**Background**

Makers of small assembly and handling machines need a compact pneumatic slide that pushes a gripper or tool a short way and brings it back. It bolts to the machine as one linear axis. The load goes on its top face or its front face.

**Goals**

- Stroke 10 mm. Both end positions can be set from the rear, over the whole stroke.
- Theoretical force of at least 207 N in each direction at 6 bar.
- Carries 0.7 kg at 0.8 m/s or 2.1 kg at 0.5 m/s, and stops it without outside shock absorbers, at up to 10 bar.
- Takes 470 N sideways at the upper edge of the top face, midway along its screw pattern.
- No free play in the guide at 20 °C.
- 3,000 units a year.

**Constraints**

- Retracted, no larger than 75 mm wide, 45 mm high and 95 mm long, stops included.
- Mass at most 650 g.
- Filtered air, 1 to 10 bar, from an outside valve. M5 connections, reachable from the rear or the right side.
- Ambient -20 to +60 °C.
- Machine side: a row of three screws 20 mm apart, M5 from above or M6 from below, with 9 mm centring sleeves. The assembled slide must go on from above.
- Top face: four M5 threads on a 20 x 20 mm square, and two 5 mm centring pins 20 mm apart.
- Front face: four M5 threads on 55 x 20 mm, and two 7 mm centring sleeves 20 mm apart.
- The end positions are read by 4 mm round magnetic proximity switches, fitted in the left side.

---

## What the load asks for

The weaker stroke sets the piston area: 207 N at 0.6 N/mm² needs 345 mm² after the rods are taken off.

I estimate the moving parts at 0.27 kg. A stop then absorbs ½ x 0.97 x 0.8² = 0.31 J with the light load, or ½ x 2.37 x 0.5² = 0.30 J with the heavy one. The air keeps pushing meanwhile, with up to 402 N at 10 bar. That stop is the hardest case for the guide as well as for the buffer.

## Fitting the thrust under 45 mm

| Choice | Taken | Alternative | Why it loses |
|---|---|---|---|
| Thrust | two 16 mm pistons side by side | one piston | It needs a 22 mm bore; the same stack becomes 46 mm high |
| Guide | caged balls | plain slide | At a friction of 0.15, 470 N costs 70 N, a third of the thrust |
| Guide | caged balls | recirculating balls | A return row takes at least 5 mm a side: 76 mm wide |
| Stops | screws beside the guide | screw on the thrust line | Only 10 mm of metal stands between the cylinders' end seats, and the mounting screws pass there |
| Rod ends | floating | rigid | 0.1 mm of misalignment loads rod and guide with hundreds of newtons |

Two pistons give 2 x 201 x 0.6 = 241 N out. The 5.96 mm rods leave 346 mm², so 207 N back. The bores lie 28 mm apart and 11 mm above the base. The guide sits above them and the table closes the top at 40 mm. A front plate, the yoke, joins table and rods.

## A guide that travels half as far

One centre rail on the body faces two outer rails under the table. Each side has nine 4 mm balls, 5 mm apart, in an acetal cage that moves 5 mm for the table's 10. The tracks are pointed arches with 45° contacts, so the two rows together take load in every direction across the stroke.

With the table out, the 470 N acts 12 mm above the ball line and 8.2 mm from the cage's middle. The worst ball gets:

- 470 / 9 = 52 N directly
- 470 x 8.2 x 20 / 1500 = 51 N from yaw
- 470 x 12 / 13 / 9 = 48 N from roll, and as much again sideways, because the other row's 45° contacts push back

Its hardest contact carries (52 + 51 + 48 + 48) / 1.41 = 141 N. I put the limit at about 980 N, where the outer rail's soft core yields.

The table's way is 28 ±0.012 mm. With the tracks the stack reaches ±0.024 mm, which is ±0.0085 mm on the balls. Machining alone can't hold a preload that fine, so each set is gauged and gets balls 0.002 mm over its size.

## Stops beside the thrust

Each stop stands 24.5 mm beside and 20 mm above the pistons' common line. At 10 bar the guide must hold 402 x 24.5 = 9.8 N·m in yaw and 402 x 20 = 8.0 N·m in pitch. During the impact the buffer's 1,250 N puts 1,250 x 24.5 x 20 / 1500 = 408 N on the end ball from yaw alone; I estimate 620 N in all, table flexing included. That is about 3,300 MPa against an allowed 4,200.

The retract screw stands in a lug on the body and meets a cup in the table. The extend screw rides in the table and meets a cup in a post on the body. Both are M10 x 1, set from the rear and jammed by long sleeves that a key passes through.

Each cup holds a polyurethane buffer, about 33 mm² in section and 9 mm long, standing 1.7 mm proud. At an assumed 250 MPa its stiffness is 250 x 33 / 9 = 920 N/mm, and it stores ½ x 920 x 1.7² = 1.33 J before metal meets. The rated impact squeezes it 1.1 mm at 6 bar and 1.35 mm at 10 bar, where the force is 920 x 1.35 = 1,242 N, say 1,250 N. At the foot of the post this bends with 1,250 x 8 / 296 = 34 MPa, half of the 70 MPa or so that 6063-T6 stands in fatigue. The corner there is drawn sharp: it needs a radius, or its notch worked out, before release. If a buffer bottoms on retraction, screw and cup meet first: the yoke is then still 0.3 mm from the body.

## Rods, seals and air

Each rod ends in a collar and a round nut that straddle a 4 mm web in the yoke, with 0.3 mm of radial float and about 0.05 mm of end play. The web's slot opens downward. A 20° cone on the rod leads the seal's lip up from the thread.

The rear chambers share one cross drilling, and the air passes through waisted plugs. A 3 mm duct along the body feeds the front chambers, so both connections can sit at the rear. At 0.8 m/s the air in the duct moves at 346 x 0.8 / 7.1 = 39 m/s. The cross drillings start as spare M5 ports on the right side.

Reaching 0.8 m/s within 10 mm takes 0.97 x 0.8² / 0.02 = 31 N, a small part of the thrust.

## Pieces at 3,000 a year

This volume pays for extrusion dies, stamping dies and small moulds.

| Piece | Material | Process and what it asks |
|---|---|---|
| Body, table | aluminium 6063-T6 | extruded, milled, anodised; duct, switch slots and way run full length |
| Yoke | aluminium 6063-T6 | milled from flat bar; both web faces in one set-up |
| Centre rail | 100Cr6 | milled, hardened through, ground |
| Outer rails | 100Cr6 | milled, induction hardened on the track, ground; threads stay soft |
| Cages | acetal | moulded; lips arranged so nothing is undercut |
| Cage stops | stainless 304 | stamped |
| Seal retainers | aluminium 5052-H32 | stamped |
| Rods | stainless 303 | turned, ground centreless |
| Pistons, magnet carriers, rod guides, rear plugs | aluminium 6061-T6 | turned |
| Coupling nuts and collars | 11SMnPb30 | turned, zinc plated |
| Stop screws | C45 | turned, broached, plated |
| Lock sleeves | C10C | cold formed, tapped |
| Stop cups | stainless 420 | turned, hardened, ground |
| Buffers | TPU, 64 Shore D | moulded, with a bead that snaps in |

Bought parts are balls, seals, O-rings, guide rings, ring magnets, wrapped bushes, circlips, dowels, screws, and port plugs with their sealing washers. The slide has no wiring. Two C-slots on the left take the switches, which read the piston magnets.

## Closing it up, and opening it again

1. Press the duct ball and one cup into the body, and plug the side ports.
2. Push in the pistons from the front, then the rod guides and circlips. Screw on the collars.
3. Screw down the centre rail. Lower the table, with its outer rails, on to two 0.5 mm feeler strips that bring the tracks level.
4. Gauge the set, feed the filled cages in from the rear, draw out the strips and fit the rear cage stops.
5. Push the yoke on to its two dowels and screw it down. Tighten the coupling nuts while a screwdriver through the open rear of the bore holds each piston.
6. Fit the rear plugs, stop screws and sleeves.

For new seals, the rear plugs come out first, so that the pistons can be held; then the coupling nuts, yoke, collars and circlips come off at the front. Mounting screws go in through three 10 mm holes in the table, and their heads rest on the centre rail with 0.5 mm above them.

## Against the brief

| Target | Verdict |
|---|---|
| 10 mm stroke, both ends set from the rear | met; either screw can take up the whole stroke and still reach 5 mm into its sleeve |
| 207 N each way at 6 bar | met: 241 N out, 207 N back, before seal friction |
| 0.7 kg at 0.8 m/s, 2.1 kg at 0.5 m/s, stopped at 10 bar | to be tested |
| 470 N sideways | balls have ample margin; the table's 1.5 mm wall and the 2 mm roof over the post are to be worked out, then tested |
| No play at 20 °C | to be tested on each gauged set |
| 75 x 45 x 95 mm | met: 66 x 40 x 85.5 mm |
| 650 g | met: about 570 g |
| 1 to 10 bar | walls met: 1 x 9 / 1.8 = 5 MPa at the guide seat, against a yield of about 170 MPa; starting at 1 bar to be tested |
| -20 to +60 °C | to be tested, above all the buffers |
| Screw patterns, ports, switches | met: base screws 20 mm apart; M5 on 20 x 20 mm on top, 55 x 20 mm in front; pins and sleeves 20 mm apart; M5 ports at the rear; 4.4 mm switch slots |
| 3,000 a year | not shown: cycle times, gauging included, are to be worked out |

Trade-offs, and what stays open:

- **Buffer stiffness is assumed.** At 200 MPa the buffer stores 1.06 J against the 0.99 J of a 10 bar stop, too close to count on; at 150 MPa it holds at 6 bar only. Heat softens it, and cold raises the force on guide and post. Its stiffness must be measured from -20 to +60 °C, and grade or section changed if it falls short. If it bottoms, screw and cup touch on a ring just 0.3 mm wide.
- **Offset stops load the guide** far more than the payload does.
- **The way's wall is 1.5 mm thick behind the table's notches**, so the rail screws must help it. What they leave for the wall is still to be worked out; if that is too much, the notches must be cut shallower.
- **Heat opens the guide.** At 60 °C the aluminium way outgrows the steel by 28 x 11.7e-6 x 40 = 0.013 mm. The preload covers about 0.006 mm, so some 0.007 mm of play appears. At -20 °C the way tightens by the same 0.013 mm, so the start at 1 bar needs a cold test too.

design.py (build123d, millimetres) builds the pieces and their assembly, and ends with product, the parts list, where each made piece names the folder of its shop programs. Its other words: bodies: what moves as one, the first standing still; joins: how the copies of a body hold; joints: a tree, each at 0 in the pose drawn; stops: copies that meet at the end of a range; couples: gears, screws, belts and cables; order: each copy with the way it comes from, and how far; show: about six seconds of the product at work; planet: wheels on a carrier; carries: the load of its use; yearly: how many are made in a year; spec: the ratings, loads, sizes and flows of such a product; drives: what moves each axis; tools: tool points with their payload; tolerances: datums, sizes and fits that matter, by piece. Part 1 of 2:

FILE: design.py
"""Pneumatic mini slide: two 16 mm pistons, 10 mm stroke, ball-cage guide, elastic end stops.

x runs across the slide, y rearward from the yoke's face, z up from the mounting face. 
Body, table and yoke share that datum; round pieces are built along their own z, which points rearward when fitted."""
import math

from build123d import *


# ---- Main sizes
WIDTH = 66
HEIGHT = 40
STROKE = 10
BORE_D = 16
BORE_X = 14
BORE_Z = 11
STOP_X = 24.5
STOP_Z = 31
LEAD = 0.3  # chamfer at the mouth of a hole
FACE_LEAD = 0.2  # the same on the load faces
EDGE = 0.3  # chamfer round the yoke, and on the table where the two meet
SEAL_LEAD = 30  # degrees, the lead-in that a seal passes
PITCH = {2: 0.4, 2.5: 0.45, 3: 0.5, 4: 0.7, 5: 0.8, 6: 1}  # ISO 261 coarse threads
FINE = 1  # pitch of the M10 and M17 threads
CORE_PAST = 2  # pitches of core hole past a blind thread
REAM_STOCK = 0.2  # a reamed hole is drilled so much smaller
REAM_PAST = 0.7  # and, if blind, so much deeper

# ---- Body
BODY_FRONT = 12
BODY_REAR = 80
BODY_H = 23
TROUGH_W = 32.6  # the table's skirts run in it
TROUGH_Z = 22
SEAT_Z = 21.5  # seat of the centre rail
LUG_X = 17
LUG_FRONT = 51.5
LUG_REAR = 63.5
LUG_H = 39
LUG_BEVEL = 0.8
LUG_EDGE = 0.5
POST_X = -18.3
POST_FRONT = 15  # the table's recess could go 2.1 further back; the stop screw meets its cup after 1.7
POST_REAR = 26
POST_H = 37.5
FLANK_DEPTH = 2.5  # the left side is set back round the sensor slots
FLANK_Z = (1, 20.5)
SLOT_X = -26.6  # C-slots for 4 mm round proximity switches
SLOT_Z = (7.5, 14.5)
SLOT_D = 4.4
SLOT_MOUTH = 3.4
BELLY_R = 10.8  # the underside follows each bore between two relief grooves
BELLY_APEX = 6.5
BELLY_FOOT = 8
GLAND_D = 18  # seat of the rod guide and of the rear plug's O-ring
GUIDE_SEAT_Y = 25
PORT_RELIEF_D = 17  # the piston seal goes in past the cross drilling without touching its edges
PORT_RELIEF_Y = 30
PORT_RELIEF_LEAD = 0.45
CLIP_Y = 13.5  # groove for a DIN 472 18 x 1 circlip
CLIP_GROOVE_D = 19
CLIP_GROOVE_W = 1.1
PLUG_RECESS_D = 19.5
PLUG_RECESS_DEPTH = 1.2
PLUG_THREAD = 17
PLUG_THREAD_Y = (63, 70.5)
MOUNT_Y = (21, 41, 61)  # M5 screws from above, or M6 from below
MOUNT_D = 5.2
MOUNT_THREAD = 6
MOUNT_THREAD_DEPTH = 12
MOUNT_SPIGOT_D = 9  # H7, for 9 mm centring sleeves
MOUNT_SPIGOT_DEPTH = 2.1
PORT = 5  # M5 air ports
PORT_DEPTH = 5  # of the two rear ports
DUCT_X = 26.5  # long duct to the front chambers
DUCT_Z = 5
DUCT_D = 3
DUCT_BALL_D = 4  # closes the duct at the front
DUCT_BALL_SEAT_D = 3.97
DUCT_BALL_SEAT_DEPTH = 5
MID_PORT_Z = 13.5  # port of the rear chambers
MID_PORT_CORE_DEPTH = 7
SIDE_PORTS = ((27.5, 7), (73, BORE_Z))  # y, z: front and rear chambers
PORT_FACE_D = 12  # over ISO 16030's 9 for M5, so that a fitting's hexagon of 10 across flats turns in it
PORT_FACE_DEPTH = 1.5
PORT_FACE_X = WIDTH / 2 - PORT_FACE_DEPTH
SIDE_PORT_DEPTH = 5.3
CROSS_D = 3.5  # cross drillings from the side ports into both bores
CROSS_END_X = -8.8
REAR_THREAD = 4  # for mounting by the rear face
REAR_THREAD_DEPTH = 6
REAR_THREADS = ((-24, 19), (24, 19), (0, 6))

# ---- Table
TABLE_FRONT = 10
TABLE_REAR = 78
TABLE_Z = 23.5
TABLE_BEVEL = 1.5
CHANNEL_W = 13
CHANNEL_Z = 39.5
TONGUE_TOP_W = 26
TONGUE_W = 31
TONGUE_KNEE_Z = 33
SKIRT_Z = 22.5
RIGHT_NOTCH_Y = 48
LEFT_NOTCH_Y = 63
WAY_W = 28  # both walls back an outer rail
WAY_TOLERANCE = 0.012  # either way, after anodising
WAY_Z = 30.5
TUNNEL_W = 12  # clears the heads of the mounting screws
TUNNEL_Z = 35.2
RECESS_X = -17.7  # room for the body's post
RECESS_Y = (12, 50)
RECESS_Z = 38
RECESS_R = 2.5
ACCESS_D = 10
LOAD_THREAD = 5
LOAD_X = 10
LOAD_Y = (32, 52)
PIN_D = 5  # H7, for 5 mm centring pins
PIN_DEPTH = 1.2
PIN_RELIEF = 0.5  # the flat floor lies so far past the reamer
RAIL_SCREW = 2.5
RAIL_SCREW_L = 12
RAIL_SCREW_X = 11.5
RAIL_SCREW_Y = (26, 45, 66.5)
RAIL_SCREW_HOLE = 2.9
RAIL_SCREW_RECESS_D = 5
RAIL_SCREW_RECESS_DEPTH = 2.7
CUP_HOLE_DEPTH = 10
YOKE_THREAD_DEPTH = 9
DOWEL_D = 3  # two ISO 8734 pins, pressed into the table, locate the yoke
DOWEL_L = 8
DOWEL_PROUD = 3
DOWEL_LEAD = 0.5
DOWEL_X = (-8.5, 21)  # into a slot, into a hole
DOWEL_Z = 36.5
DOWEL_SEAT_D = 2.98
DOWEL_SEAT_DEPTH = 6

# ---- Yoke
YOKE_W = 65
YOKE_Z = 2
YOKE_BEVEL = 1
YOKE_FOOT_BEVEL = 0.5
FACE_THREAD = 5
FACE_X = 27.5
FACE_Z = (13.5, 33.5)
SPIGOT_D = 7  # H7, for 7 mm centring sleeves
SPIGOT_DEPTH = 2
SPIGOT_SLOT = 1  # the upper one is drawn out so far, and only keeps the load from turning
SPIGOT_THREAD = 4
YOKE_SCREW = 5
YOKE_SCREW_L = 12
YOKE_SCREW_Z = 34
YOKE_SCREW_HOLE = 5.5
YOKE_SCREW_RECESS_D = 9.5
YOKE_SCREW_RECESS_DEPTH = 5.3
ARCH_W = 19.5
ARCH_DEPTH = 5
WEB_T = 4  # between each nut and its collar
COLLAR_RECESS_W = 13
ROD_FLOAT = 0.3  # radial float of each coupling in the yoke
ROD_PLAY = 0.06  # its end play, of which anodising takes 0.01
DOWEL_FIT_D = DOWEL_D + 0.03
DOWEL_FIT_DEPTH = DOWEL_PROUD + 0.5
DOWEL_SLOT = 1

# ---- Ball guide
# Preload: way and tracks add up to 0.024 either way, which is 0.0085 on the balls. Each set is gauged, and takes balls 0.002 over its size.
BALL_D = 4  # ISO 3290 grade G16, in its gauges from -0.010 to +0.010, 0.002 apart
BALL_X = 6.5
BALL_Z = 26.5
BALL_COUNT = 9
BALL_PITCH = 5
RAIL_GAP = 1.6
TRACK_R = 2.1  # pointed arches; the end ball presses them with 3300 MPa of the 4200 allowed when the rated load strikes a stop at 10 bar
TRACK_ANGLE = 45  # of contact
TRACK_POSITION = 0.006  # zone of a gauge ball that lies in the track
TRACK_RELIEF_D = 1.5  # run-out for the grinding wheel at the root of each track
TRACK_DEPTH = 2.3  # from the ball line to that root
TRACK_LEAD = 0.5  # the rear ends flare, where the cages go in
TRACK_LEAD_L = 1.5
CENTRE_RAIL_W = 2 * BALL_X - RAIL_GAP
CENTRE_RAIL_H = 8.2
CENTRE_RAIL_L = 66
CENTRE_RAIL_Y = BODY_FRONT
CENTRE_MOUNT_D = 5.5
CENTRE_SCREW = 3
CENTRE_SCREW_L = 12
CENTRE_SCREW_Y = (31, 51, 69)
CENTRE_SCREW_HOLE = 3.4
CENTRE_SCREW_RECESS_D = 6
CENTRE_SCREW_RECESS_DEPTH = 1.2  # it ends above the tracks
CENTRE_THREAD_DEPTH = 6
SEAT_W = CENTRE_RAIL_W + 0.05
OUTER_RAIL_X = BALL_X + RAIL_GAP / 2
OUTER_RAIL_W = WAY_W / 2 - OUTER_RAIL_X
OUTER_RAIL_H = 2 * (WAY_Z - BALL_Z)
OUTER_RAIL_L = 55.5
OUTER_RAIL_Y = 20  # a cage that has crept to the front stop keeps its first ball on the centre rail, however the stroke is set
CAGE_END = 4.2  # past the last ball's centre
CAGE_L = (BALL_COUNT - 1) * BALL_PITCH + 2 * CAGE_END
CAGE_H = 6.5
CAGE_T = 1
CAGE_R = 1
CAGE_RIB_W = 2.4  # runs in the tracks, and makes a lip before each ball on one face and behind it on the other
CAGE_RIB_T = 1.8  # each lip stands 3.9 from the wall across: the balls snap in and stay
CAGE_RIB_R = 0.3
CAGE_POCKET = BALL_D + 0.1  # spherical under its lips, so that the balls keep the cage off the rails
CAGE_SHUT_OFF = 5  # degrees of draft where the two halves of a pocket meet
CAGE_Y = 45.2
CAGE_STOP_W = 7.8
CAGE_STOP_H = 7
CAGE_STOP_T = 0.8
CAGE_STOP_R = 0.8
CAGE_STOP_REACH = 5.4  # from its screw to the edge that covers 1.3 of the cage's rib; the far edge lies by the wall and keeps it square
CAGE_STOP_HOLE = 2.2
CAGE_SCREW = 2
CAGE_SCREW_L = 3
CAGE_THREAD_DEPTH = 2.8

# ---- Rods and couplings
ROD_D = 5.96  # ground from 6 mm bar
ROD_L = 33.5  # from the collar to the magnet carrier
ROD_THREAD = 5
ROD_STUB = 10.5
ROD_RELIEF_D = 3.8
ROD_RELIEF_W = 1.3
ROD_LEAD_D = 4.8  # a cone leads the seal's 5.2 lip up on to the rod
ROD_LEAD_ANGLE = 20
ROD_SEAT_D = 5.7  # collar and carrier seat on that cone, up to this diameter
ROD_TAPER = 2 * math.tan(math.radians(ROD_LEAD_ANGLE))
ROD_LEAD_Z = ((ROD_LEAD_D - ROD_SEAT_D) / ROD_TAPER, (ROD_D - ROD_SEAT_D) / ROD_TAPER)
ROD_RELIEF_Z = ROD_LEAD_Z[0] - ROD_RELIEF_W
ROD_END = 0.5
NUT_D = 14.8
NUT_MOUTH = 0.5
NUT_T = 4
NUT_SLOT_W = 2.5
NUT_SLOT_DEPTH = 1.5
NUT_SLOT_ANGLE = 20
COLLAR_D = 11.8
COLLAR_T = 2.5
NECK_D = 8
NECK_SLOT_W = NECK_D + 2 * ROD_FLOAT
WEB_REAR = ARCH_DEPTH + WEB_T
NECK_L = WEB_T + ROD_PLAY
NECK_Y = ARCH_DEPTH - ROD_PLAY / 2
ROD_Y = NECK_Y + NECK_L + COLLAR_T

# ---- Pistons
MAGNET_D = 15
MAGNET_BORE = 10
MAGNET_T = 4
CARRIER_D = 15.5
CARRIER_T = 1.3
CARRIER_HUB_D = 9.8
CARRIER_L = 5.5
CARRIER_Y = ROD_Y + ROD_L
RING_D = 15.95
RING_BORE = 13
RING_T = 3.8
RING_GAP = 1  # lets it grow when warm
RING_HUB_D = 12.95
RING_HUB_L = 4
PISTON_D = 15.7
PISTON_L = 11.5
PISTON_Y = CARRIER_Y + CARRIER_L
PISTON_THREAD_DEPTH = 6.2
PISTON_SLOT_W = 2
PISTON_SLOT_DEPTH = 1.2
PISTON_GROOVE_Z = 5.5
PISTON_GROOVE_D = 10
PISTON_GROOVE_W = 3
PISTON_SEAL_T = 2.5
SEAL_LIP = 0.4  # each dynamic lip stands so far into what it seals on
SEAL_HEEL = 0.1  # and the rod seal's outer lip so far into its seat

# ---- Rod guides and rear plugs
SPIGOT_FIT_D = GLAND_D - 0.05
O_RING_BORE = 15
O_RING_CORD = 1.5
O_GROOVE_D = 15.6
O_GROOVE_W = 2
GUIDE_L = 8.7
GUIDE_Y = GUIDE_SEAT_Y - GUIDE_L
GUIDE_NOSE_D = 13
GUIDE_NOSE_L = 7
GUIDE_GROOVE_Z = 5.2
GUIDE_CLEAR_D = 6.4
GUIDE_EDGE = 0.1  # kept small, since the guide stops on a narrow shoulder
ROD_SEAL_D = 11
ROD_SEAL_T = 3.6
ROD_SEAL_ROOM = 4
WIPER_D = 8
WIPER_L = 1.3
BUSH_BORE = 6
BUSH_D = 8  # as fitted: a wrapped bush is sold oversize and takes its size from the H7 seat
BUSH_L = 10
RETAINER_D = 17.8
RETAINER_BORE = 8.5
RETAINER_T = 1.5
CLIP_T = 1
CLIP_LUG = 4.1
CLIP_BACK = 2.2
CLIP_HOLE = 2
CLIP_GAP = 4.5
PLUG_FLANGE_D = 19.3
PLUG_FLANGE_T = 1
PLUG_GROOVE_Z = -2.8
PLUG_WAIST_D = 13  # air passes round the waist and through the plug into the chamber
PLUG_WAIST_Z = (-9.3, -3.4)
PLUG_L = 14.3
PLUG_AIR_Z = -7.7
PLUG_AIR_D = 4
PLUG_CROSS_D = 2.5
PLUG_SOCKET = 8
PLUG_SOCKET_DEPTH = 4.5
PLUG_Y = BODY_REAR - PLUG_RECESS_DEPTH

# ---- Blanking plugs of the side ports
PORT_PLUG_D = 11.5
PORT_PLUG_L = 4.5
PORT_PLUG_SOCKET = 2.5
PORT_WASHER_D = 7.8
PORT_WASHER_BORE = 5.1
PORT_WASHER_T = 0.5
PORT_PLUG_T = PORT_FACE_DEPTH - PORT_WASHER_T

# ---- End stops
STOP_THREAD = 10
STOP_SOCKET = 5  # the key reaches it through the lock sleeve
STOP_SOCKET_DEPTH = 5
RETRACT_SCREW_L = 28
EXTEND_SCREW_L = 40
THREAD_END = 0.7  # chamfer to below the root
SOCKET_PLAY = 0.05
SOCKET_PILOT = 0.1  # the pilot hole over the key's size
SOCKET_CHIP_ROOM = 0.8
SOCKET_LEAD = 0.5
SLEEVE_AF = 13
SLEEVE_L = 22
SLEEVE_ANGLES = (5, 38)  # left, right: from corner up
CUP_SEAT_D = 10
CUP_D = 10.03  # s6 in the H7 seat
CUP_L = 8
CUP_FLANGE_D = 11.8
CUP_FLANGE_T = 1
CUP_BORE = 7.6
CUP_DEPTH = 7.3
CUP_GROOVE_D = 8.3  # keeps the buffer's bead
CUP_GROOVE_W = 1.3
CUP_VENT = 2
CUP_LEAD = 0.5
# The buffer is 33 mm2 of 64 Shore D polyurethane, about 250 MPa at the rate of an impact: 920 N/mm, and 1.33 J before the screw meets the cup.
# The rated 0.3 J, with the work of the air that goes on pushing, squeezes it 1.1 at 6 bar (0.57 J, 1020 N) and 1.35 at 10 bar (0.84 J, 1250 N).
BUFFER_D = 6.9
BUFFER_END_D = 6.5
BUFFER_BORE = 1.6
BUFFER_BEAD_D = 8.2
BUFFER_BEAD_Z = (0.8, 1.05, 1.2)  # end of its lead-in, of its crest and of its back
BUFFER_PROUD = 1.7
BUFFER_L = CUP_DEPTH + BUFFER_PROUD
BUFFER_TIP = CUP_FLANGE_T + BUFFER_PROUD

SIDES = (-1, 1)
UP, DOWN, FRONT, REAR, RIGHT = (0, 0, 1), (0, 0, -1), (0, -1, 0), (0, 1, 0), (1, 0, 0)
ON_BASE = (Align.CENTER, Align.CENTER, Align.MIN)
UNDER_TOP = (Align.CENTER, Align.CENTER, Align.MAX)
CORNER = (Align.MIN, Align.MIN)


def facing(way, points):
    """Places for holes in a face that looks that way."""
    return Locations(*[Plane(p, z_dir=way).location for p in points])


def across(y):
    """The plane across the slide at y, seen from the front."""
    return Plane.XZ.offset(-y)


def core_d(thread):
    return round(thread - PITCH[thread], 2)


def core_depth(thread, depth):
    return round(depth + CORE_PAST * PITCH[thread], 1)


def hole(d, depth, lead=LEAD, angle=45):
    """A hole with a chamfered mouth, at the current places."""
    Cylinder(d / 2, depth, align=UNDER_TOP, mode=Mode.SUBTRACT)
    if lead:
        Cone(d / 2, d / 2 + lead, lead / math.tan(math.radians(angle)), align=UNDER_TOP, mode=Mode.SUBTRACT)


def blind_thread(thread, depth, lead=LEAD):
    hole(thread, depth, lead)
    hole(core_d(thread), core_depth(thread, depth), 0)


def blind_reamed(d, depth):
    hole(d, depth)
    hole(round(d - REAM_STOCK, 1), depth + REAM_PAST, 0)


def half_section(points):
    """Half the section of a round piece, from (diameter, z) corners."""
    with BuildSketch(Plane.XZ) as section:
        with BuildLine():
            Polyline([(d / 2, z) for d, z in points], close=True)
        make_face()
    return section.sketch


def outline(points, plane=Plane.XY):
    with BuildSketch(plane) as shape:
        with BuildLine():
            Polyline(points, close=True)
        make_face()
    return shape.sketch


def hexagon(flats, plane):
    with BuildSketch(plane) as shape:
        RegularPolygon(flats / 2, 6, major_radius=False)
    return shape.sketch


def rim(part, d, z):
    """The circular edge of that diameter at that height."""
    return part.edges().filter_by(GeomType.CIRCLE).filter_by(lambda e: abs(2 * e.radius - d) < 1e-3 and abs(e.arc_center.Z - z) < 1e-3)


def body_section(stock=0):
    """The body's extrusion, with the ribs that lug and post are cut from; stock lies on the mounting face."""
    half = WIDTH / 2
    apex_z = BORE_Z - math.sqrt(BELLY_R**2 - BELLY_APEX**2)
    with BuildSketch() as section:
        with BuildLine():
            Polyline((-half, -stock), (half, -stock), (half, LUG_H - LUG_BEVEL), (half - LUG_BEVEL, LUG_H), (LUG_X + LUG_BEVEL, LUG_H),
                     (LUG_X, LUG_H - LUG_BEVEL), (LUG_X, BODY_H), (TROUGH_W / 2, BODY_H), (TROUGH_W / 2, TROUGH_Z), (-TROUGH_W / 2, TROUGH_Z),
                     (-TROUGH_W / 2, BODY_H), (POST_X, BODY_H), (POST_X, POST_H), (-half, POST_H), (-half, FLANK_Z[1]),
                     (FLANK_DEPTH - half, FLANK_Z[1] - FLANK_DEPTH), (FLANK_DEPTH - half, FLANK_Z[0] + FLANK_DEPTH), (-half, FLANK_Z[0]), close=True)
        make_face()
        for x in (-BORE_X, BORE_X):
            with BuildLine():
                ThreePointArc((x - BELLY_APEX, apex_z), (x, BORE_Z - BELLY_R), (x + BELLY_APEX, apex_z))
                Polyline((x + BELLY_APEX, apex_z), (x + BELLY_FOOT, 0), (x + BELLY_FOOT, -1), (x - BELLY_FOOT, -1), (x - BELLY_FOOT, 0), (x - BELLY_APEX, apex_z))
            make_face(mode=Mode.SUBTRACT)
        with Locations([(SLOT_X, z) for z in SLOT_Z]):
            Circle(SLOT_D / 2, mode=Mode.SUBTRACT)
            Rectangle(half + SLOT_X, SLOT_MOUTH, align=(Align.MAX, Align.CENTER), mode=Mode.SUBTRACT)
        with Locations((DUCT_X, DUCT_Z)):
            Circle(DUCT_D / 2, mode=Mode.SUBTRACT)
    return section.sketch


def make_body():
    length = BODY_REAR - BODY_FRONT
    bores = lambda y: [(s * BORE_X, y, BORE_Z) for s in SIDES]
    with BuildPart() as body:
        extrude(across(BODY_REAR) * body_section(), length)
        with BuildSketch(Plane.XY.offset(BODY_H)):  # the ribs go, but for lug and post
            with Locations((-WIDTH / 2, BODY_FRONT)):
                Rectangle(WIDTH, length, align=CORNER)
            with Locations((0, LUG_FRONT)):
                Rectangle(WIDTH / 2, LUG_REAR - LUG_FRONT, align=CORNER, mode=Mode.SUBTRACT)
            with Locations((-WIDTH / 2, POST_FRONT)):
                Rectangle(WIDTH / 2, POST_REAR - POST_FRONT, align=CORNER, mode=Mode.SUBTRACT)
        extrude(amount=LUG_H - BODY_H, mode=Mode.SUBTRACT)
        chamfer(body.edges().group_by(Axis.Z)[-1].filter_by(Axis.X), LUG_EDGE)
        with Locations((0, BODY_FRONT + length / 2, SEAT_Z)):
            Box(SEAT_W, length, TROUGH_Z - SEAT_Z, align=ON_BASE, mode=Mode.SUBTRACT)

        with facing(FRONT, bores(BODY_FRONT)):
            hole(GLAND_D, GUIDE_SEAT_Y - BODY_FRONT, angle=SEAL_LEAD)
        with facing(FRONT, bores(CLIP_Y)):
            hole(CLIP_GROOVE_D, CLIP_GROOVE_W, 0)
        with facing(FRONT, bores(GUIDE_SEAT_Y)):
            hole(PORT_RELIEF_D, PORT_RELIEF_Y - GUIDE_SEAT_Y, 0)
        with facing(FRONT, bores(PORT_RELIEF_Y)):
            hole(BORE_D, BODY_REAR - PORT_RELIEF_Y, PORT_RELIEF_LEAD, SEAL_LEAD)
        with facing(REAR, bores(BODY_REAR)):
            hole(PLUG_RECESS_D, PLUG_RECESS_DEPTH, 0)
            hole(PLUG_THREAD, BODY_REAR - PLUG_THREAD_Y[0], 0)
        with facing(REAR, bores(PLUG_Y)):
            hole(GLAND_D, PLUG_Y - PLUG_THREAD_Y[1], angle=SEAL_LEAD)

        with facing(REAR, [(DUCT_X, BODY_REAR, DUCT_Z), (0, BODY_REAR, MID_PORT_Z)]):
            hole(PORT, PORT_DEPTH)
            hole(core_d(PORT), MID_PORT_CORE_DEPTH, 0)
        with facing(RIGHT, [(WIDTH / 2, y, z) for y, z in SIDE_PORTS]):
            hole(PORT_FACE_D, PORT_FACE_DEPTH, 0)
            hole(CROSS_D, WIDTH / 2 - CROSS_END_X, 0)
        with facing(RIGHT, [(PORT_FACE_X, y, z) for y, z in SIDE_PORTS]):
            blind_thread(PORT, SIDE_PORT_DEPTH, FACE_LEAD)
        with facing(RIGHT, [(CROSS_END_X, y, z) for y, z in SIDE_PORTS]):  # the drill's point
            Cone(0, CROSS_D / 2, 0.3 * CROSS_D, align=UNDER_TOP, mode=Mode.SUBTRACT)
        with facing(FRONT, [(DUCT_X, BODY_FRONT, DUCT_Z)]):
            blind_reamed(DUCT_BALL_SEAT_D, DUCT_BALL_SEAT_DEPTH)

        with facing(DOWN, [(0, y, 0) for y in MOUNT_Y]):
            hole(MOUNT_SPIGOT_D, MOUNT_SPIGOT_DEPTH)
            hole(MOUNT_THREAD, MOUNT_THREAD_DEPTH, 0)
            hole(MOUNT_D, SEAT_Z, 0)
        with facing(REAR, [(x, BODY_REAR, z) for x, z in REAR_THREADS]):
            blind_thread(REAR_THREAD, REAR_THREAD_DEPTH)
        with facing(UP, [(0, y, SEAT_Z) for y in CENTRE_SCREW_Y]):
            blind_thread(CENTRE_SCREW, CENTRE_THREAD_DEPTH)
        with facing(REAR, [(STOP_X, LUG_REAR, STOP_Z)]):
            hole(STOP_THREAD, LUG_REAR - LUG_FRONT)
        with facing(FRONT, [(-STOP_X, POST_FRONT, STOP_Z)]):
            hole(CUP_SEAT_D, POST_REAR - POST_FRONT, 0)
    return body.part


def table_section(stock=0):
    """The table's extrusion; stock lies on the load face and in the rail seats."""
    half, top = WIDTH / 2, HEIGHT + stock
    right = [(CHANNEL_W / 2, CHANNEL_Z), (CHANNEL_W / 2, top), (half - TABLE_BEVEL - stock, top), (half, HEIGHT - TABLE_BEVEL), (half, TABLE_Z),
             (TONGUE_W / 2, TABLE_Z), (TONGUE_W / 2, SKIRT_Z), (WAY_W / 2 - stock, SKIRT_Z), (WAY_W / 2 - stock, WAY_Z - stock),
             (TUNNEL_W / 2, WAY_Z - stock), (TUNNEL_W / 2, TUNNEL_Z)]
    return outline([(-x, z) for x, z in right] + right[::-1])


def notch_corners(side):
    """The section that is cut away on one side of the table's tongue."""
    return [(side * x, z) for x, z in ((TONGUE_TOP_W / 2, HEIGHT), (TONGUE_W / 2, TONGUE_KNEE_Z), (TONGUE_W / 2, SKIRT_Z), (WIDTH / 2, SKIRT_Z), (WIDTH / 2, HEIGHT))]


def make_table():
    with BuildPart() as table:
        extrude(across(TABLE_REAR) * table_section(), TABLE_REAR - TABLE_FRONT, dir=FRONT)
        seam = table.edges().group_by(Axis.Y)[0].filter_by(lambda e: e.center().Z > WAY_Z and abs(e.center().X) > TONGUE_W / 2)
        chamfer(seam, EDGE)
        for side, y in zip(SIDES, (LEFT_NOTCH_Y, RIGHT_NOTCH_Y)):
            extrude(outline(notch_corners(side), across(y)), TABLE_REAR - y, dir=REAR, mode=Mode.SUBTRACT)
        with BuildSketch(Plane.XY.offset(TABLE_Z)):
            with Locations((RECESS_X, RECESS_Y[0])):
                RectangleRounded(WIDTH / 2, RECESS_Y[1] - RECESS_Y[0], RECESS_R, align=(Align.MAX, Align.MIN))
        extrude(amount=RECESS_Z - TABLE_Z, mode=Mode.SUBTRACT)

        with facing(UP, [(0, y, CHANNEL_Z) for y in MOUNT_Y]):
            hole(ACCESS_D, CHANNEL_Z - TUNNEL_Z, FACE_LEAD)
        with facing(UP, [(0, y, CHANNEL_Z) for y in LOAD_Y]):
            hole(PIN_D, PIN_DEPTH, FACE_LEAD)
            hole(PIN_D - REAM_STOCK, PIN_DEPTH + PIN_RELIEF, 0)
        with facing(UP, [(s * LOAD_X, y, HEIGHT) for s in SIDES for y in LOAD_Y]):
            hole(LOAD_THREAD, HEIGHT - WAY_Z, FACE_LEAD)
        with facing(UP, [(s * RAIL_SCREW_X, y, HEIGHT) for s in SIDES for y in RAIL_SCREW_Y]):
            hole(RAIL_SCREW_RECESS_D, RAIL_SCREW_RECESS_DEPTH, FACE_LEAD)
            hole(RAIL_SCREW_HOLE, HEIGHT - WAY_Z, 0)
        with facing(FRONT, [(s * BORE_X, TABLE_FRONT, YOKE_SCREW_Z) for s in SIDES]):
            blind_thread(YOKE_SCREW, YOKE_THREAD_DEPTH)
        with facing(FRONT, [(x, TABLE_FRONT, DOWEL_Z) for x in DOWEL_X]):
            blind_reamed(DOWEL_SEAT_D, DOWEL_SEAT_DEPTH)
        with facing(REAR, [(STOP_X, RIGHT_NOTCH_Y, STOP_Z)]):
            blind_reamed(CUP_SEAT_D, CUP_HOLE_DEPTH)
        with facing(REAR, [(-STOP_X, LEFT_NOTCH_Y, STOP_Z)]):
            hole(STOP_THREAD, LEFT_NOTCH_Y - RECESS_Y[1] + RECESS_R)
    return table.part


def make_yoke():
    half = YOKE_W / 2
    with BuildPart() as yoke:
        with BuildSketch(across(0)) as plate:
            with Locations((-half, YOKE_Z)):
                Rectangle(YOKE_W, CHANNEL_Z - YOKE_Z, align=CORNER)
            chamfer(plate.vertices().group_by(Axis.Y)[-1], YOKE_BEVEL)
            chamfer(plate.vertices().group_by(Axis.Y)[0], YOKE_FOOT_BEVEL)
        extrude(amount=-TABLE_FRONT)
        chamfer(yoke.edges().group_by(Axis.Y)[-1], EDGE)
        for width, y, depth in ((ARCH_W, 0, ARCH_DEPTH), (NECK_SLOT_W, ARCH_DEPTH, WEB_T), (COLLAR_RECESS_W, WEB_REAR, TABLE_FRONT - WEB_REAR)):
            with BuildSketch(across(y)):  # room for nut, neck and collar, open downward
                with Locations([(s * BORE_X, BORE_Z) for s in SIDES]):
                    Circle(width / 2)
                    Rectangle(width, BORE_Z, align=(Align.CENTER, Align.MAX))
            extrude(amount=-depth, mode=Mode.SUBTRACT)
        chamfer(yoke.edges().group_by(Axis.Y)[0], EDGE)

        with facing(FRONT, [(s * FACE_X, 0, z) for s in SIDES for z in FACE_Z]):
            hole(FACE_THREAD, TABLE_FRONT, FACE_LEAD)
        with facing(FRONT, [(0, 0, FACE_Z[0])]):
            hole(SPIGOT_D, SPIGOT_DEPTH, FACE_LEAD)
        with BuildSketch(across(0)):
            with Locations((0, FACE_Z[1])):
                SlotCenterToCenter(SPIGOT_SLOT, SPIGOT_D, rotation=90)
        extrude(amount=-SPIGOT_DEPTH, mode=Mode.SUBTRACT)
        chamfer(yoke.edges(Select.LAST).group_by(Axis.Y)[0], FACE_LEAD)
        with facing(FRONT, [(0, 0, z) for z in FACE_Z]):
            hole(SPIGOT_THREAD, TABLE_FRONT, 0)
        with facing(FRONT, [(s * BORE_X, 0, YOKE_SCREW_Z) for s in SIDES]):
            hole(YOKE_SCREW_RECESS_D, YOKE_SCREW_RECESS_DEPTH)
            hole(YOKE_SCREW_HOLE, TABLE_FRONT, 0)
        with BuildSketch(across(TABLE_FRONT)):
            with Locations((DOWEL_X[0], DOWEL_Z)):
                SlotCenterToCenter(DOWEL_SLOT, DOWEL_FIT_D)
        extrude(amount=DOWEL_FIT_DEPTH, mode=Mode.SUBTRACT)
        chamfer(yoke.edges(Select.LAST).group_by(Axis.Y)[-1], LEAD)
        with facing(REAR, [(DOWEL_X[1], TABLE_FRONT, DOWEL_Z)]):
            blind_reamed(DOWEL_FIT_D, DOWEL_FIT_DEPTH)
    return yoke.part


def flank_centres(x, z, way):
    """Centres of the lower and the upper flank of a track: each lies beyond the ball line at x, z, as seen from its point of contact."""
    beyond, angle = TRACK_R - BALL_D / 2, math.radians(TRACK_ANGLE)
    return [(x - way * beyond * math.cos(angle), z - side * beyond * math.sin(angle)) for side in SIDES]


def track_section(x, z, way):
    """A ball track that opens toward the ball line at x, z; way is the side on which its root lies."""
    half = TRACK_RELIEF_D / 2
    with BuildSketch(across(0)) as track:
        for centre, mode in zip(flank_centres(x, z, way), (Mode.ADD, Mode.INTERSECT)):
            with Locations(centre):
                Circle(TRACK_R, mode=mode)
        with Locations((x + way * (TRACK_DEPTH - half), z)):
            Circle(half)
    return track.sketch


def track_mouth():
    """The flare at the end of a track, at the current places."""
    Cone(BALL_D / 2, BALL_D / 2 + TRACK_LEAD, TRACK_LEAD_L, align=UNDER_TOP, mode=Mode.SUBTRACT)


def make_centre_rail():
    with BuildPart() as rail:
        Box(CENTRE_RAIL_W, CENTRE_RAIL_L, CENTRE_RAIL_H, align=(Align.CENTER, Align.MIN, Align.MIN))
        for side in SIDES:
            extrude(track_section(side * BALL_X, BALL_Z - SEAT_Z, -side), CENTRE_RAIL_L, dir=REAR, mode=Mode.SUBTRACT)
        with facing(REAR, [(s * BALL_X, CENTRE_RAIL_L, BALL_Z - SEAT_Z) for s in SIDES]):
            track_mouth()
        with facing(UP, [(0, y - CENTRE_RAIL_Y, CENTRE_RAIL_H) for y in MOUNT_Y]):
            hole(CENTRE_MOUNT_D, CENTRE_RAIL_H, 0)
        with facing(UP, [(0, y - CENTRE_RAIL_Y, CENTRE_RAIL_H) for y in CENTRE_SCREW_Y]):
            hole(CENTRE_SCREW_RECESS_D, CENTRE_SCREW_RECESS_DEPTH, 0)
            hole(CENTRE_SCREW_HOLE, CENTRE_RAIL_H, 0)
    return rail.part


def make_outer_rail():
    """Its track lies on x = 0 at half height, so one rail serves both sides."""
    screw_x = RAIL_SCREW_X - OUTER_RAIL_X
    with BuildPart() as rail:
        Box(OUTER_RAIL_W, OUTER_RAIL_L, OUTER_RAIL_H, align=(Align.MIN, Align.MIN, Align.CENTER))
        extrude(track_section(-RAIL_GAP / 2, 0, 1), OUTER_RAIL_L, dir=REAR, mode=Mode.SUBTRACT)
        with facing(REAR, [(-RAIL_GAP / 2, OUTER_RAIL_L, 0)]):
            track_mouth()
        with facing(UP, [(screw_x, y - OUTER_RAIL_Y, OUTER_RAIL_H / 2) for y in RAIL_SCREW_Y]):
            hole(RAIL_SCREW, OUTER_RAIL_H, 0)
        for way, y in ((FRONT, 0), (REAR, OUTER_RAIL_L)):
            with facing(way, [(screw_x, y, 0)]):
                blind_thread(CAGE_SCREW, CAGE_THREAD_DEPTH, 0)
    return rail.part


BALL_PLACES = [(k - (BALL_COUNT - 1) / 2) * BALL_PITCH for k in range(BALL_COUNT)]


def pocket_halves(side):
    """One half of every ball pocket: open straight to that face of the cage, and spherical under its lip on the other."""
    r = CAGE_POCKET / 2
    with BuildPart() as half:
        with BuildSketch(Plane.XZ):
            with BuildLine():
                CenterArc((0, 0), r, 0, 90)
                Polyline((0, r), (0, -r), (r, -r), (r, 0))
            make_face()
        revolve()
        split(bisect_by=Plane.XZ.rotated((-CAGE_SHUT_OFF, 0, 0)), keep=Keep.BOTTOM)
    return [Location((0, y, 0), (90 + 90 * side, 0, 0)) * half.part for y in BALL_PLACES]


def make_cage():
    with BuildPart() as cage:
        with BuildSketch():
            RectangleRounded(CAGE_H, CAGE_L, CAGE_R)
        extrude(amount=CAGE_T / 2, both=True)
        Box(CAGE_RIB_W, CAGE_L, CAGE_RIB_T)
        fillet(cage.edges().filter_by(Axis.Y).filter_by(lambda e: abs(e.center().X) < CAGE_RIB_W and abs(e.center().Z) < CAGE_RIB_T / 2 - 0.1), CAGE_RIB_R)
        for side in SIDES:
            add(pocket_halves(side), mode=Mode.SUBTRACT)
    return cage.part


def make_cage_stop():
    with BuildPart() as stop:
        with BuildSketch():
            with Locations((-CAGE_STOP_REACH, 0)):
                RectangleRounded(CAGE_STOP_W, CAGE_STOP_H, CAGE_STOP_R, align=(Align.MIN, Align.CENTER))
            Circle(CAGE_STOP_HOLE / 2, mode=Mode.SUBTRACT)
        extrude(amount=CAGE_STOP_T)
    return stop.part


def make_piston_rod():
    """Alike at both ends."""
    end, (foot, top) = ROD_THREAD - 2 * ROD_END, ROD_LEAD_Z
    with BuildPart() as rod:
        revolve(half_section([(0, -ROD_STUB), (end, -ROD_STUB), (ROD_THREAD, ROD_END - ROD_STUB), (ROD_THREAD, ROD_RELIEF_Z), (ROD_RELIEF_D, ROD_RELIEF_Z),
                              (ROD_RELIEF_D, foot), (ROD_LEAD_D, foot), (ROD_D, top), (ROD_D, ROD_L / 2), (0, ROD_L / 2)]))
        mirror(about=Plane.XY.offset(ROD_L / 2))
    return rod.part


def rod_seat(length):
    """A thread for the rod, with a mouth that fits its cone, at the current places."""
    hole(ROD_THREAD, length, (ROD_SEAT_D - ROD_THREAD) / 2, ROD_LEAD_ANGLE)


def make_coupling_nut():
    with BuildPart() as nut:
        Cylinder(NUT_D / 2, NUT_T, align=ON_BASE)
        chamfer(nut.edges().filter_by(GeomType.CIRCLE), LEAD)
        with facing(DOWN, [(0, 0, 0)]):
            hole(ROD_THREAD, NUT_T, NUT_MOUTH)
        Box(NUT_SLOT_W, NUT_D, NUT_SLOT_DEPTH, align=ON_BASE, mode=Mode.SUBTRACT)
    return nut.part


def make_coupling_collar():
    length = NECK_L + COLLAR_T
    with BuildPart() as collar:
        revolve(half_section([(ROD_THREAD, 0), (NECK_D, 0), (NECK_D, NECK_L), (COLLAR_D, NECK_L), (COLLAR_D, length), (ROD_THREAD, length)]))
        chamfer(rim(collar, COLLAR_D, NECK_L) + rim(collar, NECK_D, 0), LEAD)
        with facing(UP, [(0, 0, length)]):
            rod_seat(length)
    return collar.part


def make_piston():
    groove = PISTON_GROOVE_Z + PISTON_GROOVE_W
    with BuildPart() as piston:
        revolve(half_section([(0, 0), (RING_HUB_D, 0), (RING_HUB_D, RING_HUB_L), (PISTON_D, RING_HUB_L), (PISTON_D, PISTON_GROOVE_Z),
                              (PISTON_GROOVE_D, PISTON_GROOVE_Z), (PISTON_GROOVE_D, groove), (PISTON_D, groove), (PISTON_D, PISTON_L), (0, PISTON_L)]))
        chamfer(rim(piston, RING_HUB_D, 0) + rim(piston, PISTON_D, PISTON_L), LEAD)
        with facing(DOWN, [(0, 0, 0)]):
            blind_thread(ROD_THREAD, PISTON_THREAD_DEPTH)
        with Locations((0, 0, PISTON_L)):  # a screwdriver holds the rod here while its nut is tightened
            Box(PISTON_SLOT_W, PISTON_D, PISTON_SLOT_DEPTH, align=UNDER_TOP, mode=Mode.SUBTRACT)
    return piston.part


def make_magnet_carrier():
    """It runs up to the rod's cone, and the piston is locked against it."""
    with BuildPart() as carrier:
        Cylinder(CARRIER_D / 2, CARRIER_T, align=ON_BASE)
        Cylinder(CARRIER_HUB_D / 2, CARRIER_L, align=ON_BASE)
        chamfer(rim(carrier, CARRIER_HUB_D, CARRIER_L), LEAD)
        with facing(DOWN, [(0, 0, 0)]):
            rod_seat(CARRIER_L)
    return carrier.part


def make_rod_guide():
    length = GUIDE_L + GUIDE_NOSE_L
    groove = GUIDE_GROOVE_Z + O_GROOVE_W
    with BuildPart() as guide:
        revolve(half_section([(0, 0), (SPIGOT_FIT_D, 0), (SPIGOT_FIT_D, GUIDE_GROOVE_Z), (O_GROOVE_D, GUIDE_GROOVE_Z), (O_GROOVE_D, groove),
                              (SPIGOT_FIT_D, groove), (SPIGOT_FIT_D, GUIDE_L), (GUIDE_NOSE_D, GUIDE_L), (GUIDE_NOSE_D, length), (0, length)]))
        chamfer(rim(guide, SPIGOT_FIT_D, GUIDE_L), GUIDE_EDGE)
        chamfer(rim(guide, GUIDE_NOSE_D, length), LEAD)
        Hole(GUIDE_CLEAR_D / 2)
        with facing(DOWN, [(0, 0, 0)]):
            hole(ROD_SEAL_D, ROD_SEAL_ROOM)
        with facing(UP, [(0, 0, length)]):
            hole(BUSH_D, BUSH_L)
    return guide.part


def make_seal_retainer():
    with BuildPart() as retainer:
        Cylinder(RETAINER_D / 2, RETAINER_T, align=ON_BASE)
        Hole(RETAINER_BORE / 2)
    return retainer.part


def make_rear_plug():
    groove = PLUG_GROOVE_Z + O_GROOVE_W
    low, high = PLUG_WAIST_Z
    with BuildPart() as plug:
        revolve(half_section([(0, -PLUG_L), (PLUG_THREAD, -PLUG_L), (PLUG_THREAD, low), (PLUG_WAIST_D, low), (PLUG_WAIST_D, high), (SPIGOT_FIT_D, high),
                              (SPIGOT_FIT_D, PLUG_GROOVE_Z), (O_GROOVE_D, PLUG_GROOVE_Z), (O_GROOVE_D, groove), (SPIGOT_FIT_D, groove), (SPIGOT_FIT_D, 0),
                              (PLUG_FLANGE_D, 0), (PLUG_FLANGE_D, PLUG_FLANGE_T), (0, PLUG_FLANGE_T)]))
        chamfer(rim(plug, PLUG_THREAD, -PLUG_L), THREAD_END)
        chamfer(rim(plug, PLUG_FLANGE_D, PLUG_FLANGE_T) + rim(plug, SPIGOT_FIT_D, high), LEAD)
        with facing(UP, [(0, 0, PLUG_FLANGE_T)]):
            hole(PLUG_SOCKET + SOCKET_PILOT, PLUG_SOCKET_DEPTH + SOCKET_CHIP_ROOM, 0)
        extrude(hexagon(PLUG_SOCKET + SOCKET_PLAY, Plane.XY.offset(PLUG_FLANGE_T)), -PLUG_SOCKET_DEPTH, mode=Mode.SUBTRACT)
        with facing(DOWN, [(0, 0, -PLUG_L)]):
            hole(PLUG_AIR_D, PLUG_L + PLUG_AIR_Z, 0)
        with facing(RIGHT, [(PLUG_WAIST_D / 2, 0, PLUG_AIR_Z)]):
            hole(PLUG_CROSS_D, PLUG_WAIST_D, 0)
    return plug.part


def stop_screw(length):
    with BuildPart() as screw:
        Cylinder(STOP_THREAD / 2, length, align=ON_BASE)
        chamfer(screw.edges().filter_by(GeomType.CIRCLE), THREAD_END)
        with facing(UP, [(0, 0, length)]):
            hole(STOP_SOCKET + SOCKET_PILOT, STOP_SOCKET_DEPTH + SOCKET_CHIP_ROOM, SOCKET_LEAD)
        extrude(hexagon(STOP_SOCKET + SOCKET_PLAY, Plane.XY.offset(length)), -STOP_SOCKET_DEPTH, mode=Mode.SUBTRACT)
    return screw.part


def make_retract_stop_screw():
    return stop_screw(RETRACT_SCREW_L)


def make_extend_stop_screw():
    return stop_screw(EXTEND_SCREW_L)


SLEEVE_FACE_D = SLEEVE_AF - 0.2
SLEEVE_BEVEL_D = 16
SLEEVE_BEVEL_L = (SLEEVE_BEVEL_D - SLEEVE_FACE_D) / 2 * math.tan(math.radians(30))


def make_lock_sleeve():
    with BuildPart() as sleeve:
        extrude(hexagon(SLEEVE_AF, Plane.XY), SLEEVE_L)
        revolve(half_section([(0, 0), (SLEEVE_FACE_D, 0), (SLEEVE_BEVEL_D, SLEEVE_BEVEL_L), (SLEEVE_BEVEL_D, SLEEVE_L - SLEEVE_BEVEL_L),
                              (SLEEVE_FACE_D, SLEEVE_L), (0, SLEEVE_L)]), mode=Mode.INTERSECT)
        for way, z in ((DOWN, 0), (UP, SLEEVE_L)):
            with facing(way, [(0, 0, z)]):
                hole(STOP_THREAD, SLEEVE_L)
    return sleeve.part


def make_stop_cup():
    with BuildPart() as cup:
        revolve(half_section([(CUP_VENT, -CUP_L), (CUP_D, -CUP_L), (CUP_D, 0), (CUP_FLANGE_D, 0), (CUP_FLANGE_D, CUP_FLANGE_T), (CUP_VENT, CUP_FLANGE_T)]))
        chamfer(rim(cup, CUP_D, -CUP_L), CUP_LEAD)
        with facing(UP, [(0, 0, CUP_FLANGE_T)]):
            hole(CUP_BORE, CUP_DEPTH, FACE_LEAD)
        with facing(UP, [(0, 0, CUP_FLANGE_T - CUP_DEPTH + CUP_GROOVE_W)]):
            hole(CUP_GROOVE_D, CUP_GROOVE_W, 0)
    return cup.part


def make_buffer():
    """A column with room to bulge in its cup, and a bead at its foot that snaps into the cup's groove."""
    lead, crest, back = BUFFER_BEAD_Z
    with BuildPart() as buffer:
        revolve(half_section([(BUFFER_BORE, 0), (BUFFER_D, 0), (BUFFER_BEAD_D, lead), (BUFFER_BEAD_D, crest), (BUFFER_D, back),
                              (BUFFER_END_D, BUFFER_L), (BUFFER_BORE, BUFFER_L)]))
        fillet(rim(buffer, BUFFER_END_D, BUFFER_L), LEAD)
    return buffer.part


# ---- Bought pieces

def ring(d, bore, length):
    with BuildPart() as piece:
        Cylinder(d / 2, length, align=ON_BASE)
        Hole(bore / 2)
    return piece.part


def make_ring_magnet():
    return ring(MAGNET_D, MAGNET_BORE, MAGNET_T)


def make_guide_ring():
    with BuildPart() as band:
        add(ring(RING_D, RING_BORE, RING_T))
        Box(RING_GAP, RING_D, RING_T, align=(Align.CENTER, Align.MAX, Align.MIN), mode=Mode.SUBTRACT)
    return band.part


def make_rod_bush():
    with BuildPart() as bush:
        Cylinder(BUSH_D / 2, BUSH_L, align=ON_BASE)
        Hole(BUSH_BORE / 2)
        chamfer(bush.edges().filter_by(GeomType.CIRCLE), 0.2)
    return bush.part


def make_piston_seal():
    """Double-acting: a bead on the groove's floor, a sprung web, and a bead on the bore."""
    t, inner, outer = PISTON_SEAL_T, PISTON_GROOVE_D, BORE_D + 2 * SEAL_LIP
    flank = [(inner, t / 4), (inner + 1, t / 2), (inner + 2.2, t / 2), (inner + 3, t / 4), (inner + 3.8, t / 2), (BORE_D - 0.6, t / 2), (outer, t / 8)]
    with BuildPart() as seal:
        revolve(half_section(flank + [(d, -z) for d, z in flank[::-1]]))
    return seal.part


def make_rod_seal():
    """U-cup with its lips toward the pressure at +z, and a wiper lip toward the outside."""
    t, rod, lip = ROD_SEAL_T, BUSH_BORE, 2 * SEAL_LIP
    middle = (rod + ROD_SEAL_D) / 2
    with BuildPart() as seal:
        revolve(half_section([(rod, -WIPER_L), (rod + 0.8, -WIPER_L), (WIPER_D, 0), (ROD_SEAL_D - 0.2, 0), (ROD_SEAL_D + 2 * SEAL_HEEL, 0.8 * t), (ROD_SEAL_D - 0.2, t), (middle + 1, t),
                              (middle, t / 2), (middle - 1, t), (rod + 0.3, t), (rod - lip, 0.8 * t), (rod + 0.3, 0.4 * t), (rod + 0.6, 0)]))
    return seal.part


def make_o_ring():
    with BuildPart() as o_ring:
        Torus((O_RING_BORE + O_RING_CORD) / 2, O_RING_CORD / 2)
    return o_ring.part


def make_circlip():
    outer = CLIP_GROOVE_D / 2
    reach, aside = outer - CLIP_LUG + CLIP_HOLE, CLIP_GAP / 2 + CLIP_HOLE
    turn = math.asin(aside / reach)
    with BuildPart() as clip:
        with BuildSketch() as flat:
            Circle(outer + CLIP_BACK)
            with Locations((0, -0.2 * CLIP_BACK)):
                Circle(outer - 0.8 * CLIP_BACK, mode=Mode.SUBTRACT)
            with Locations(Rot(0, 0, math.degrees(turn))):
                with Locations((-CLIP_GAP / 4, -outer)):
                    Rectangle(2 * CLIP_HOLE + CLIP_GAP / 2, 2 * CLIP_LUG)
            mirror(about=Plane.YZ)
            Circle(outer, mode=Mode.INTERSECT)
            Rectangle(CLIP_GAP, 2 * outer, align=(Align.CENTER, Align.MAX), mode=Mode.SUBTRACT)
            fillet(flat.vertices(), 0.2 * CLIP_BACK)
            with Locations([(s * aside, -reach * math.cos(turn)) for s in SIDES]):
                Circle(CLIP_HOLE / 2, mode=Mode.SUBTRACT)
        extrude(amount=CLIP_T)
    return clip.part

def ball(d):
    with BuildPart() as piece:
        Sphere(d / 2)
    return piece.part


def cap_screw(d, length):
    """ISO 4762."""
    head, key = {2.5: (4.5, 2), 3: (5.5, 2.5), 5: (8.5, 4)}[d]
    with BuildPart() as screw:
        revolve(half_section([(0, -length), (d, -length), (d, 0), (head, 0), (head, d), (0, d)]))
        chamfer(rim(screw, d, -length), 0.12 * d)
        fillet(rim(screw, head, d), 0.1 * d)
        extrude(hexagon(key, Plane.XY.offset(d)), -0.55 * d, mode=Mode.SUBTRACT)
    return screw.part


def make_cage_stop_screw():
    """ISO 7045 M2."""
    head, high = 4, 1.6
    with BuildPart() as screw:
        revolve(half_section([(0, -CAGE_SCREW_L), (CAGE_SCREW, -CAGE_SCREW_L), (CAGE_SCREW, 0), (head, 0), (head, high), (0, high)]))
        fillet(rim(screw, head, high), 0.85)
        with BuildSketch(Plane.XY.offset(high)):
            Rectangle(2.2, 0.5)
            Rectangle(0.5, 2.2)
        extrude(amount=-0.95, mode=Mode.SUBTRACT)
    return screw.part


def make_dowel():
    """ISO 8734."""
    with BuildPart() as dowel:
        revolve(half_section([(0, 0), (DOWEL_D - 2 * DOWEL_LEAD * math.tan(math.radians(15)), 0), (DOWEL_D, DOWEL_LEAD), (DOWEL_D, DOWEL_L), (0, DOWEL_L)]))
        fillet(rim(dowel, DOWEL_D, DOWEL_L), LEAD)
    return dowel.part


def make_port_plug():
    with BuildPart() as plug:
        Cylinder(PORT / 2, PORT_PLUG_L, align=UNDER_TOP)
        Cylinder(PORT_PLUG_D / 2, PORT_PLUG_T, align=ON_BASE)
        chamfer(rim(plug, PORT, -PORT_PLUG_L), LEAD)
        chamfer(rim(plug, PORT_PLUG_D, PORT_PLUG_T), FACE_LEAD)
        extrude(hexagon(PORT_PLUG_SOCKET, Plane.XY.offset(PORT_PLUG_T)), -PORT_PLUG_SOCKET, mode=Mode.SUBTRACT)
    return plug.part


def make_port_washer():
    return ring(PORT_WASHER_D, PORT_WASHER_BORE, PORT_WASHER_T)


def rearward(x, y, z, turn=0):
    """Places a round piece with its z pointing to the rear."""
    return Location((x, y, z), (-90, 0, turn))


def forward(x, y, z, turn=0):
    return Location((x, y, z), (90, 0, turn))


def in_bores(y, piece, turn=0):
    return [rearward(s * BORE_X, y, BORE_Z, s * turn) * piece for s in SIDES]


CUP_Y = (POST_REAR, RIGHT_NOTCH_Y)  # left, right
OUTER_RAIL_REAR = OUTER_RAIL_Y + OUTER_RAIL_L

if __name__ == "__main__":
    outer_rail, cage, cage_stop, cage_screw = make_outer_rail(), make_cage(), make_cage_stop(), make_cage_stop_screw()
    guide_ball, o_ring, port_plug, port_washer = ball(BALL_D), make_o_ring(), make_port_plug(), make_port_washer()
    cup, buffer, sleeve, dowel = make_stop_cup(), make_buffer(), make_lock_sleeve(), make_dowel()
    yoke_screw, rail_screw, centre_screw = cap_screw(YOKE_SCREW, YOKE_SCREW_L), cap_screw(RAIL_SCREW, RAIL_SCREW_L), cap_screw(CENTRE_SCREW, CENTRE_SCREW_L)
    rail_ends = [place(s * RAIL_SCREW_X, y, BALL_Z, 90 - 90 * s) for place, y in ((forward, OUTER_RAIL_Y), (rearward, OUTER_RAIL_REAR)) for s in SIDES]
    assembly = Compound(children=[
        Location() * make_body(),  # Body-1
        Location() * make_table(),  # Table-1
        Location() * make_yoke(),  # Yoke-1
        *[forward(s * BORE_X, YOKE_SCREW_RECESS_DEPTH, YOKE_SCREW_Z) * yoke_screw for s in SIDES],  # Yoke screw
        *[forward(x, TABLE_FRONT + DOWEL_L - DOWEL_PROUD, DOWEL_Z) * dowel for x in DOWEL_X],  # Yoke dowel
        Location((0, CENTRE_RAIL_Y, SEAT_Z)) * make_centre_rail(),  # Centre rail-1
        *[Location((0, y, SEAT_Z + CENTRE_RAIL_H - CENTRE_SCREW_RECESS_DEPTH)) * centre_screw for y in CENTRE_SCREW_Y],  # Centre rail screw
        *[Location((s * OUTER_RAIL_X, OUTER_RAIL_Y, BALL_Z), (0, 90 - 90 * s, 0)) * outer_rail for s in SIDES],  # Outer rail
        *[Location((s * RAIL_SCREW_X, y, HEIGHT - RAIL_SCREW_RECESS_DEPTH)) * rail_screw for s in SIDES for y in RAIL_SCREW_Y],  # Outer rail screw
        *[Location((s * BALL_X, CAGE_Y, BALL_Z), (0, 90, 0)) * cage for s in SIDES],  # Cage
        *[Location((s * BALL_X, CAGE_Y + y, BALL_Z)) * guide_ball for s in SIDES for y in BALL_PLACES],  # Ball
        *[place * cage_stop for place in rail_ends],  # Cage stop
        *[place * Pos(0, 0, CAGE_STOP_T) * cage_screw for place in rail_ends],  # Cage stop screw
        *in_bores(ROD_Y, make_piston_rod()),  # Piston rod
        *in_bores(NECK_Y - NUT_T, make_coupling_nut(), NUT_SLOT_ANGLE),  # Coupling nut
        *in_bores(NECK_Y, make_coupling_collar()),  # Coupling collar
        *in_bores(CARRIER_Y, make_magnet_carrier()),  # Magnet carrier
        *in_bores(PISTON_Y, make_piston()),  # Piston
        *in_bores(CARRIER_Y + CARRIER_T, make_ring_magnet()),  # Ring magnet
        *in_bores(PISTON_Y + RING_HUB_L - RING_T, make_guide_ring()),  # Guide ring
        *in_bores(PISTON_Y + PISTON_GROOVE_Z + PISTON_GROOVE_W / 2, make_piston_seal()),  # Piston seal
        *in_bores(GUIDE_Y, make_rod_guide()),  # Rod guide
        *in_bores(GUIDE_SEAT_Y + GUIDE_NOSE_L - BUSH_L, make_rod_bush()),  # Rod bush
        *in_bores(GUIDE_Y, make_rod_seal()),  # Rod seal
        *in_bores(GUIDE_Y - RETAINER_T, make_seal_retainer()),  # Seal retainer
        *in_bores(CLIP_Y + CLIP_GROOVE_W - CLIP_T, make_circlip()),  # Circlip
        *in_bores(PLUG_Y, make_rear_plug()),  # Rear plug
        *in_bores(GUIDE_Y + GUIDE_GROOVE_Z + O_GROOVE_W / 2, o_ring),  # O-ring
        *in_bores(PLUG_Y + PLUG_GROOVE_Z + O_GROOVE_W / 2, o_ring),  # O-ring
        *[Location((PORT_FACE_X, y, z), (0, 90, 0)) * port_washer for y, z in SIDE_PORTS],  # Port sealing washer
        *[Location((PORT_FACE_X + PORT_WASHER_T, y, z), (0, 90, 0)) * port_plug for y, z in SIDE_PORTS],  # Port plug
        Location((DUCT_X, BODY_FRONT + DUCT_BALL_SEAT_DEPTH / 2, DUCT_Z)) * ball(DUCT_BALL_D),  # Duct ball-1
        *[rearward(s * STOP_X, y, STOP_Z) * cup for s, y in zip(SIDES, CUP_Y)],  # Stop cup
        *[rearward(s * STOP_X, y + CUP_FLANGE_T - CUP_DEPTH, STOP_Z) * buffer for s, y in zip(SIDES, CUP_Y)],  # Buffer
        rearward(-STOP_X, POST_REAR + BUFFER_TIP + STROKE, STOP_Z) * make_extend_stop_screw(),  # Extend stop screw-1
        rearward(STOP_X, RIGHT_NOTCH_Y + BUFFER_TIP, STOP_Z) * make_retract_stop_screw(),  # Retract stop screw-1
        *[rearward(s * STOP_X, y, STOP_Z, 90 + turn) * sleeve for s, y, turn in zip(SIDES, (LEFT_NOTCH_Y, LUG_REAR), SLEEVE_ANGLES)],  # Lock sleeve
    ])


def copies(name, *numbers):
    return [f"{name}-{n}" for n in numbers]


def both(*names):
    return [copy for name in names for copy in copies(name, 1, 2)]


def thread(male, d, pitch, start, end):
    return {"male": male, "d": d, "pitch": pitch, "from": start, "to": end}


def axial(male, d, pitch, z0, z1):
    return thread(male, d, pitch, [0, 0, z0], [0, 0, z1])


def track_tolerance(x, y, z, way):
    """A track, by the point where a ball at x, y, z touches its lower flank."""
    angle = math.radians(TRACK_ANGLE)
    return {"at": [x + way * BALL_D / 2 * math.cos(angle), y, z - BALL_D / 2 * math.sin(angle)], "position": TRACK_POSITION, "ra": 0.2}


def put(pieces, way=None, travel=None):
    return {"put": pieces, **({"from": way, "travel": travel} if way else {})}


def piston_steps(n):
    return {"group": f"piston {n}", "steps": [
        put([f"Piston-{n}"]), put([f"Piston seal-{n}"], REAR, 10), put([f"Guide ring-{n}"], FRONT, 10),
        {"group": f"rod {n}", "steps": [put([f"Piston rod-{n}"]), put([f"Magnet carrier-{n}"], REAR, 15), put([f"Ring magnet-{n}"], REAR, 15)]},
        put([f"@rod {n}"], FRONT, 15)]}


def guide_steps(n):
    return {"group": f"guide {n}", "steps": [
        put([f"Rod guide-{n}"]), put([f"Rod bush-{n}"], REAR, 15), put([f"O-ring-{n}"], REAR, 15), put([f"Rod seal-{n}"], FRONT, 10),
        put([f"Seal retainer-{n}"], FRONT, 10)]}  # it is pushed home by the retainer, which backs the seal


def plug_steps(n):
    return {"group": f"plug {n}", "steps": [put([f"Rear plug-{n}"]), put([f"O-ring-{n + 2}"], FRONT, 18)]}


def cage_steps(n):
    return {"group": f"cage {n}", "steps": [put([f"Cage-{n}"]), put(ROWS[n - 1], RIGHT, 6)]}  # the balls snap into their pockets, one after the other


ROWS = [copies("Ball", *range(k * BALL_COUNT + 1, (k + 1) * BALL_COUNT + 1)) for k in (0, 1)]
HANDS = ("left", "right")
BALL_ROLL = math.degrees(0.5 / (BALL_D / 2 * math.cos(math.radians(TRACK_ANGLE))))  # degrees for each mm of stroke
PISTON_AREA = 2 * math.pi * BORE_D**2 / 4
M5 = (ROD_THREAD, PITCH[ROD_THREAD])
ANODISED, PLATED = "natural anodised aluminium", "zinc steel"

# Supply: filtered air, 1 to 10 bar, from an outside 5/2 valve. The middle rear port extends the slide, the outer one retracts it.
# The slide has no wiring; proximity switches are accessories that go in the two slots and read the piston magnets.
product = {
    "name": "Pneumatic mini slide, twin 16 mm pistons, 10 mm stroke",
    "yearly": 3000,
    "pieces": {
        "Body": {"folder": "body", "material": "aluminium 6063-T6", "finish": ANODISED, "threads": [
            thread(False, STOP_THREAD, FINE, [STOP_X, LUG_REAR, STOP_Z], [STOP_X, LUG_FRONT, STOP_Z]),
            *[thread(False, PLUG_THREAD, FINE, [s * BORE_X, PLUG_THREAD_Y[1], BORE_Z], [s * BORE_X, PLUG_THREAD_Y[0], BORE_Z]) for s in SIDES]]},
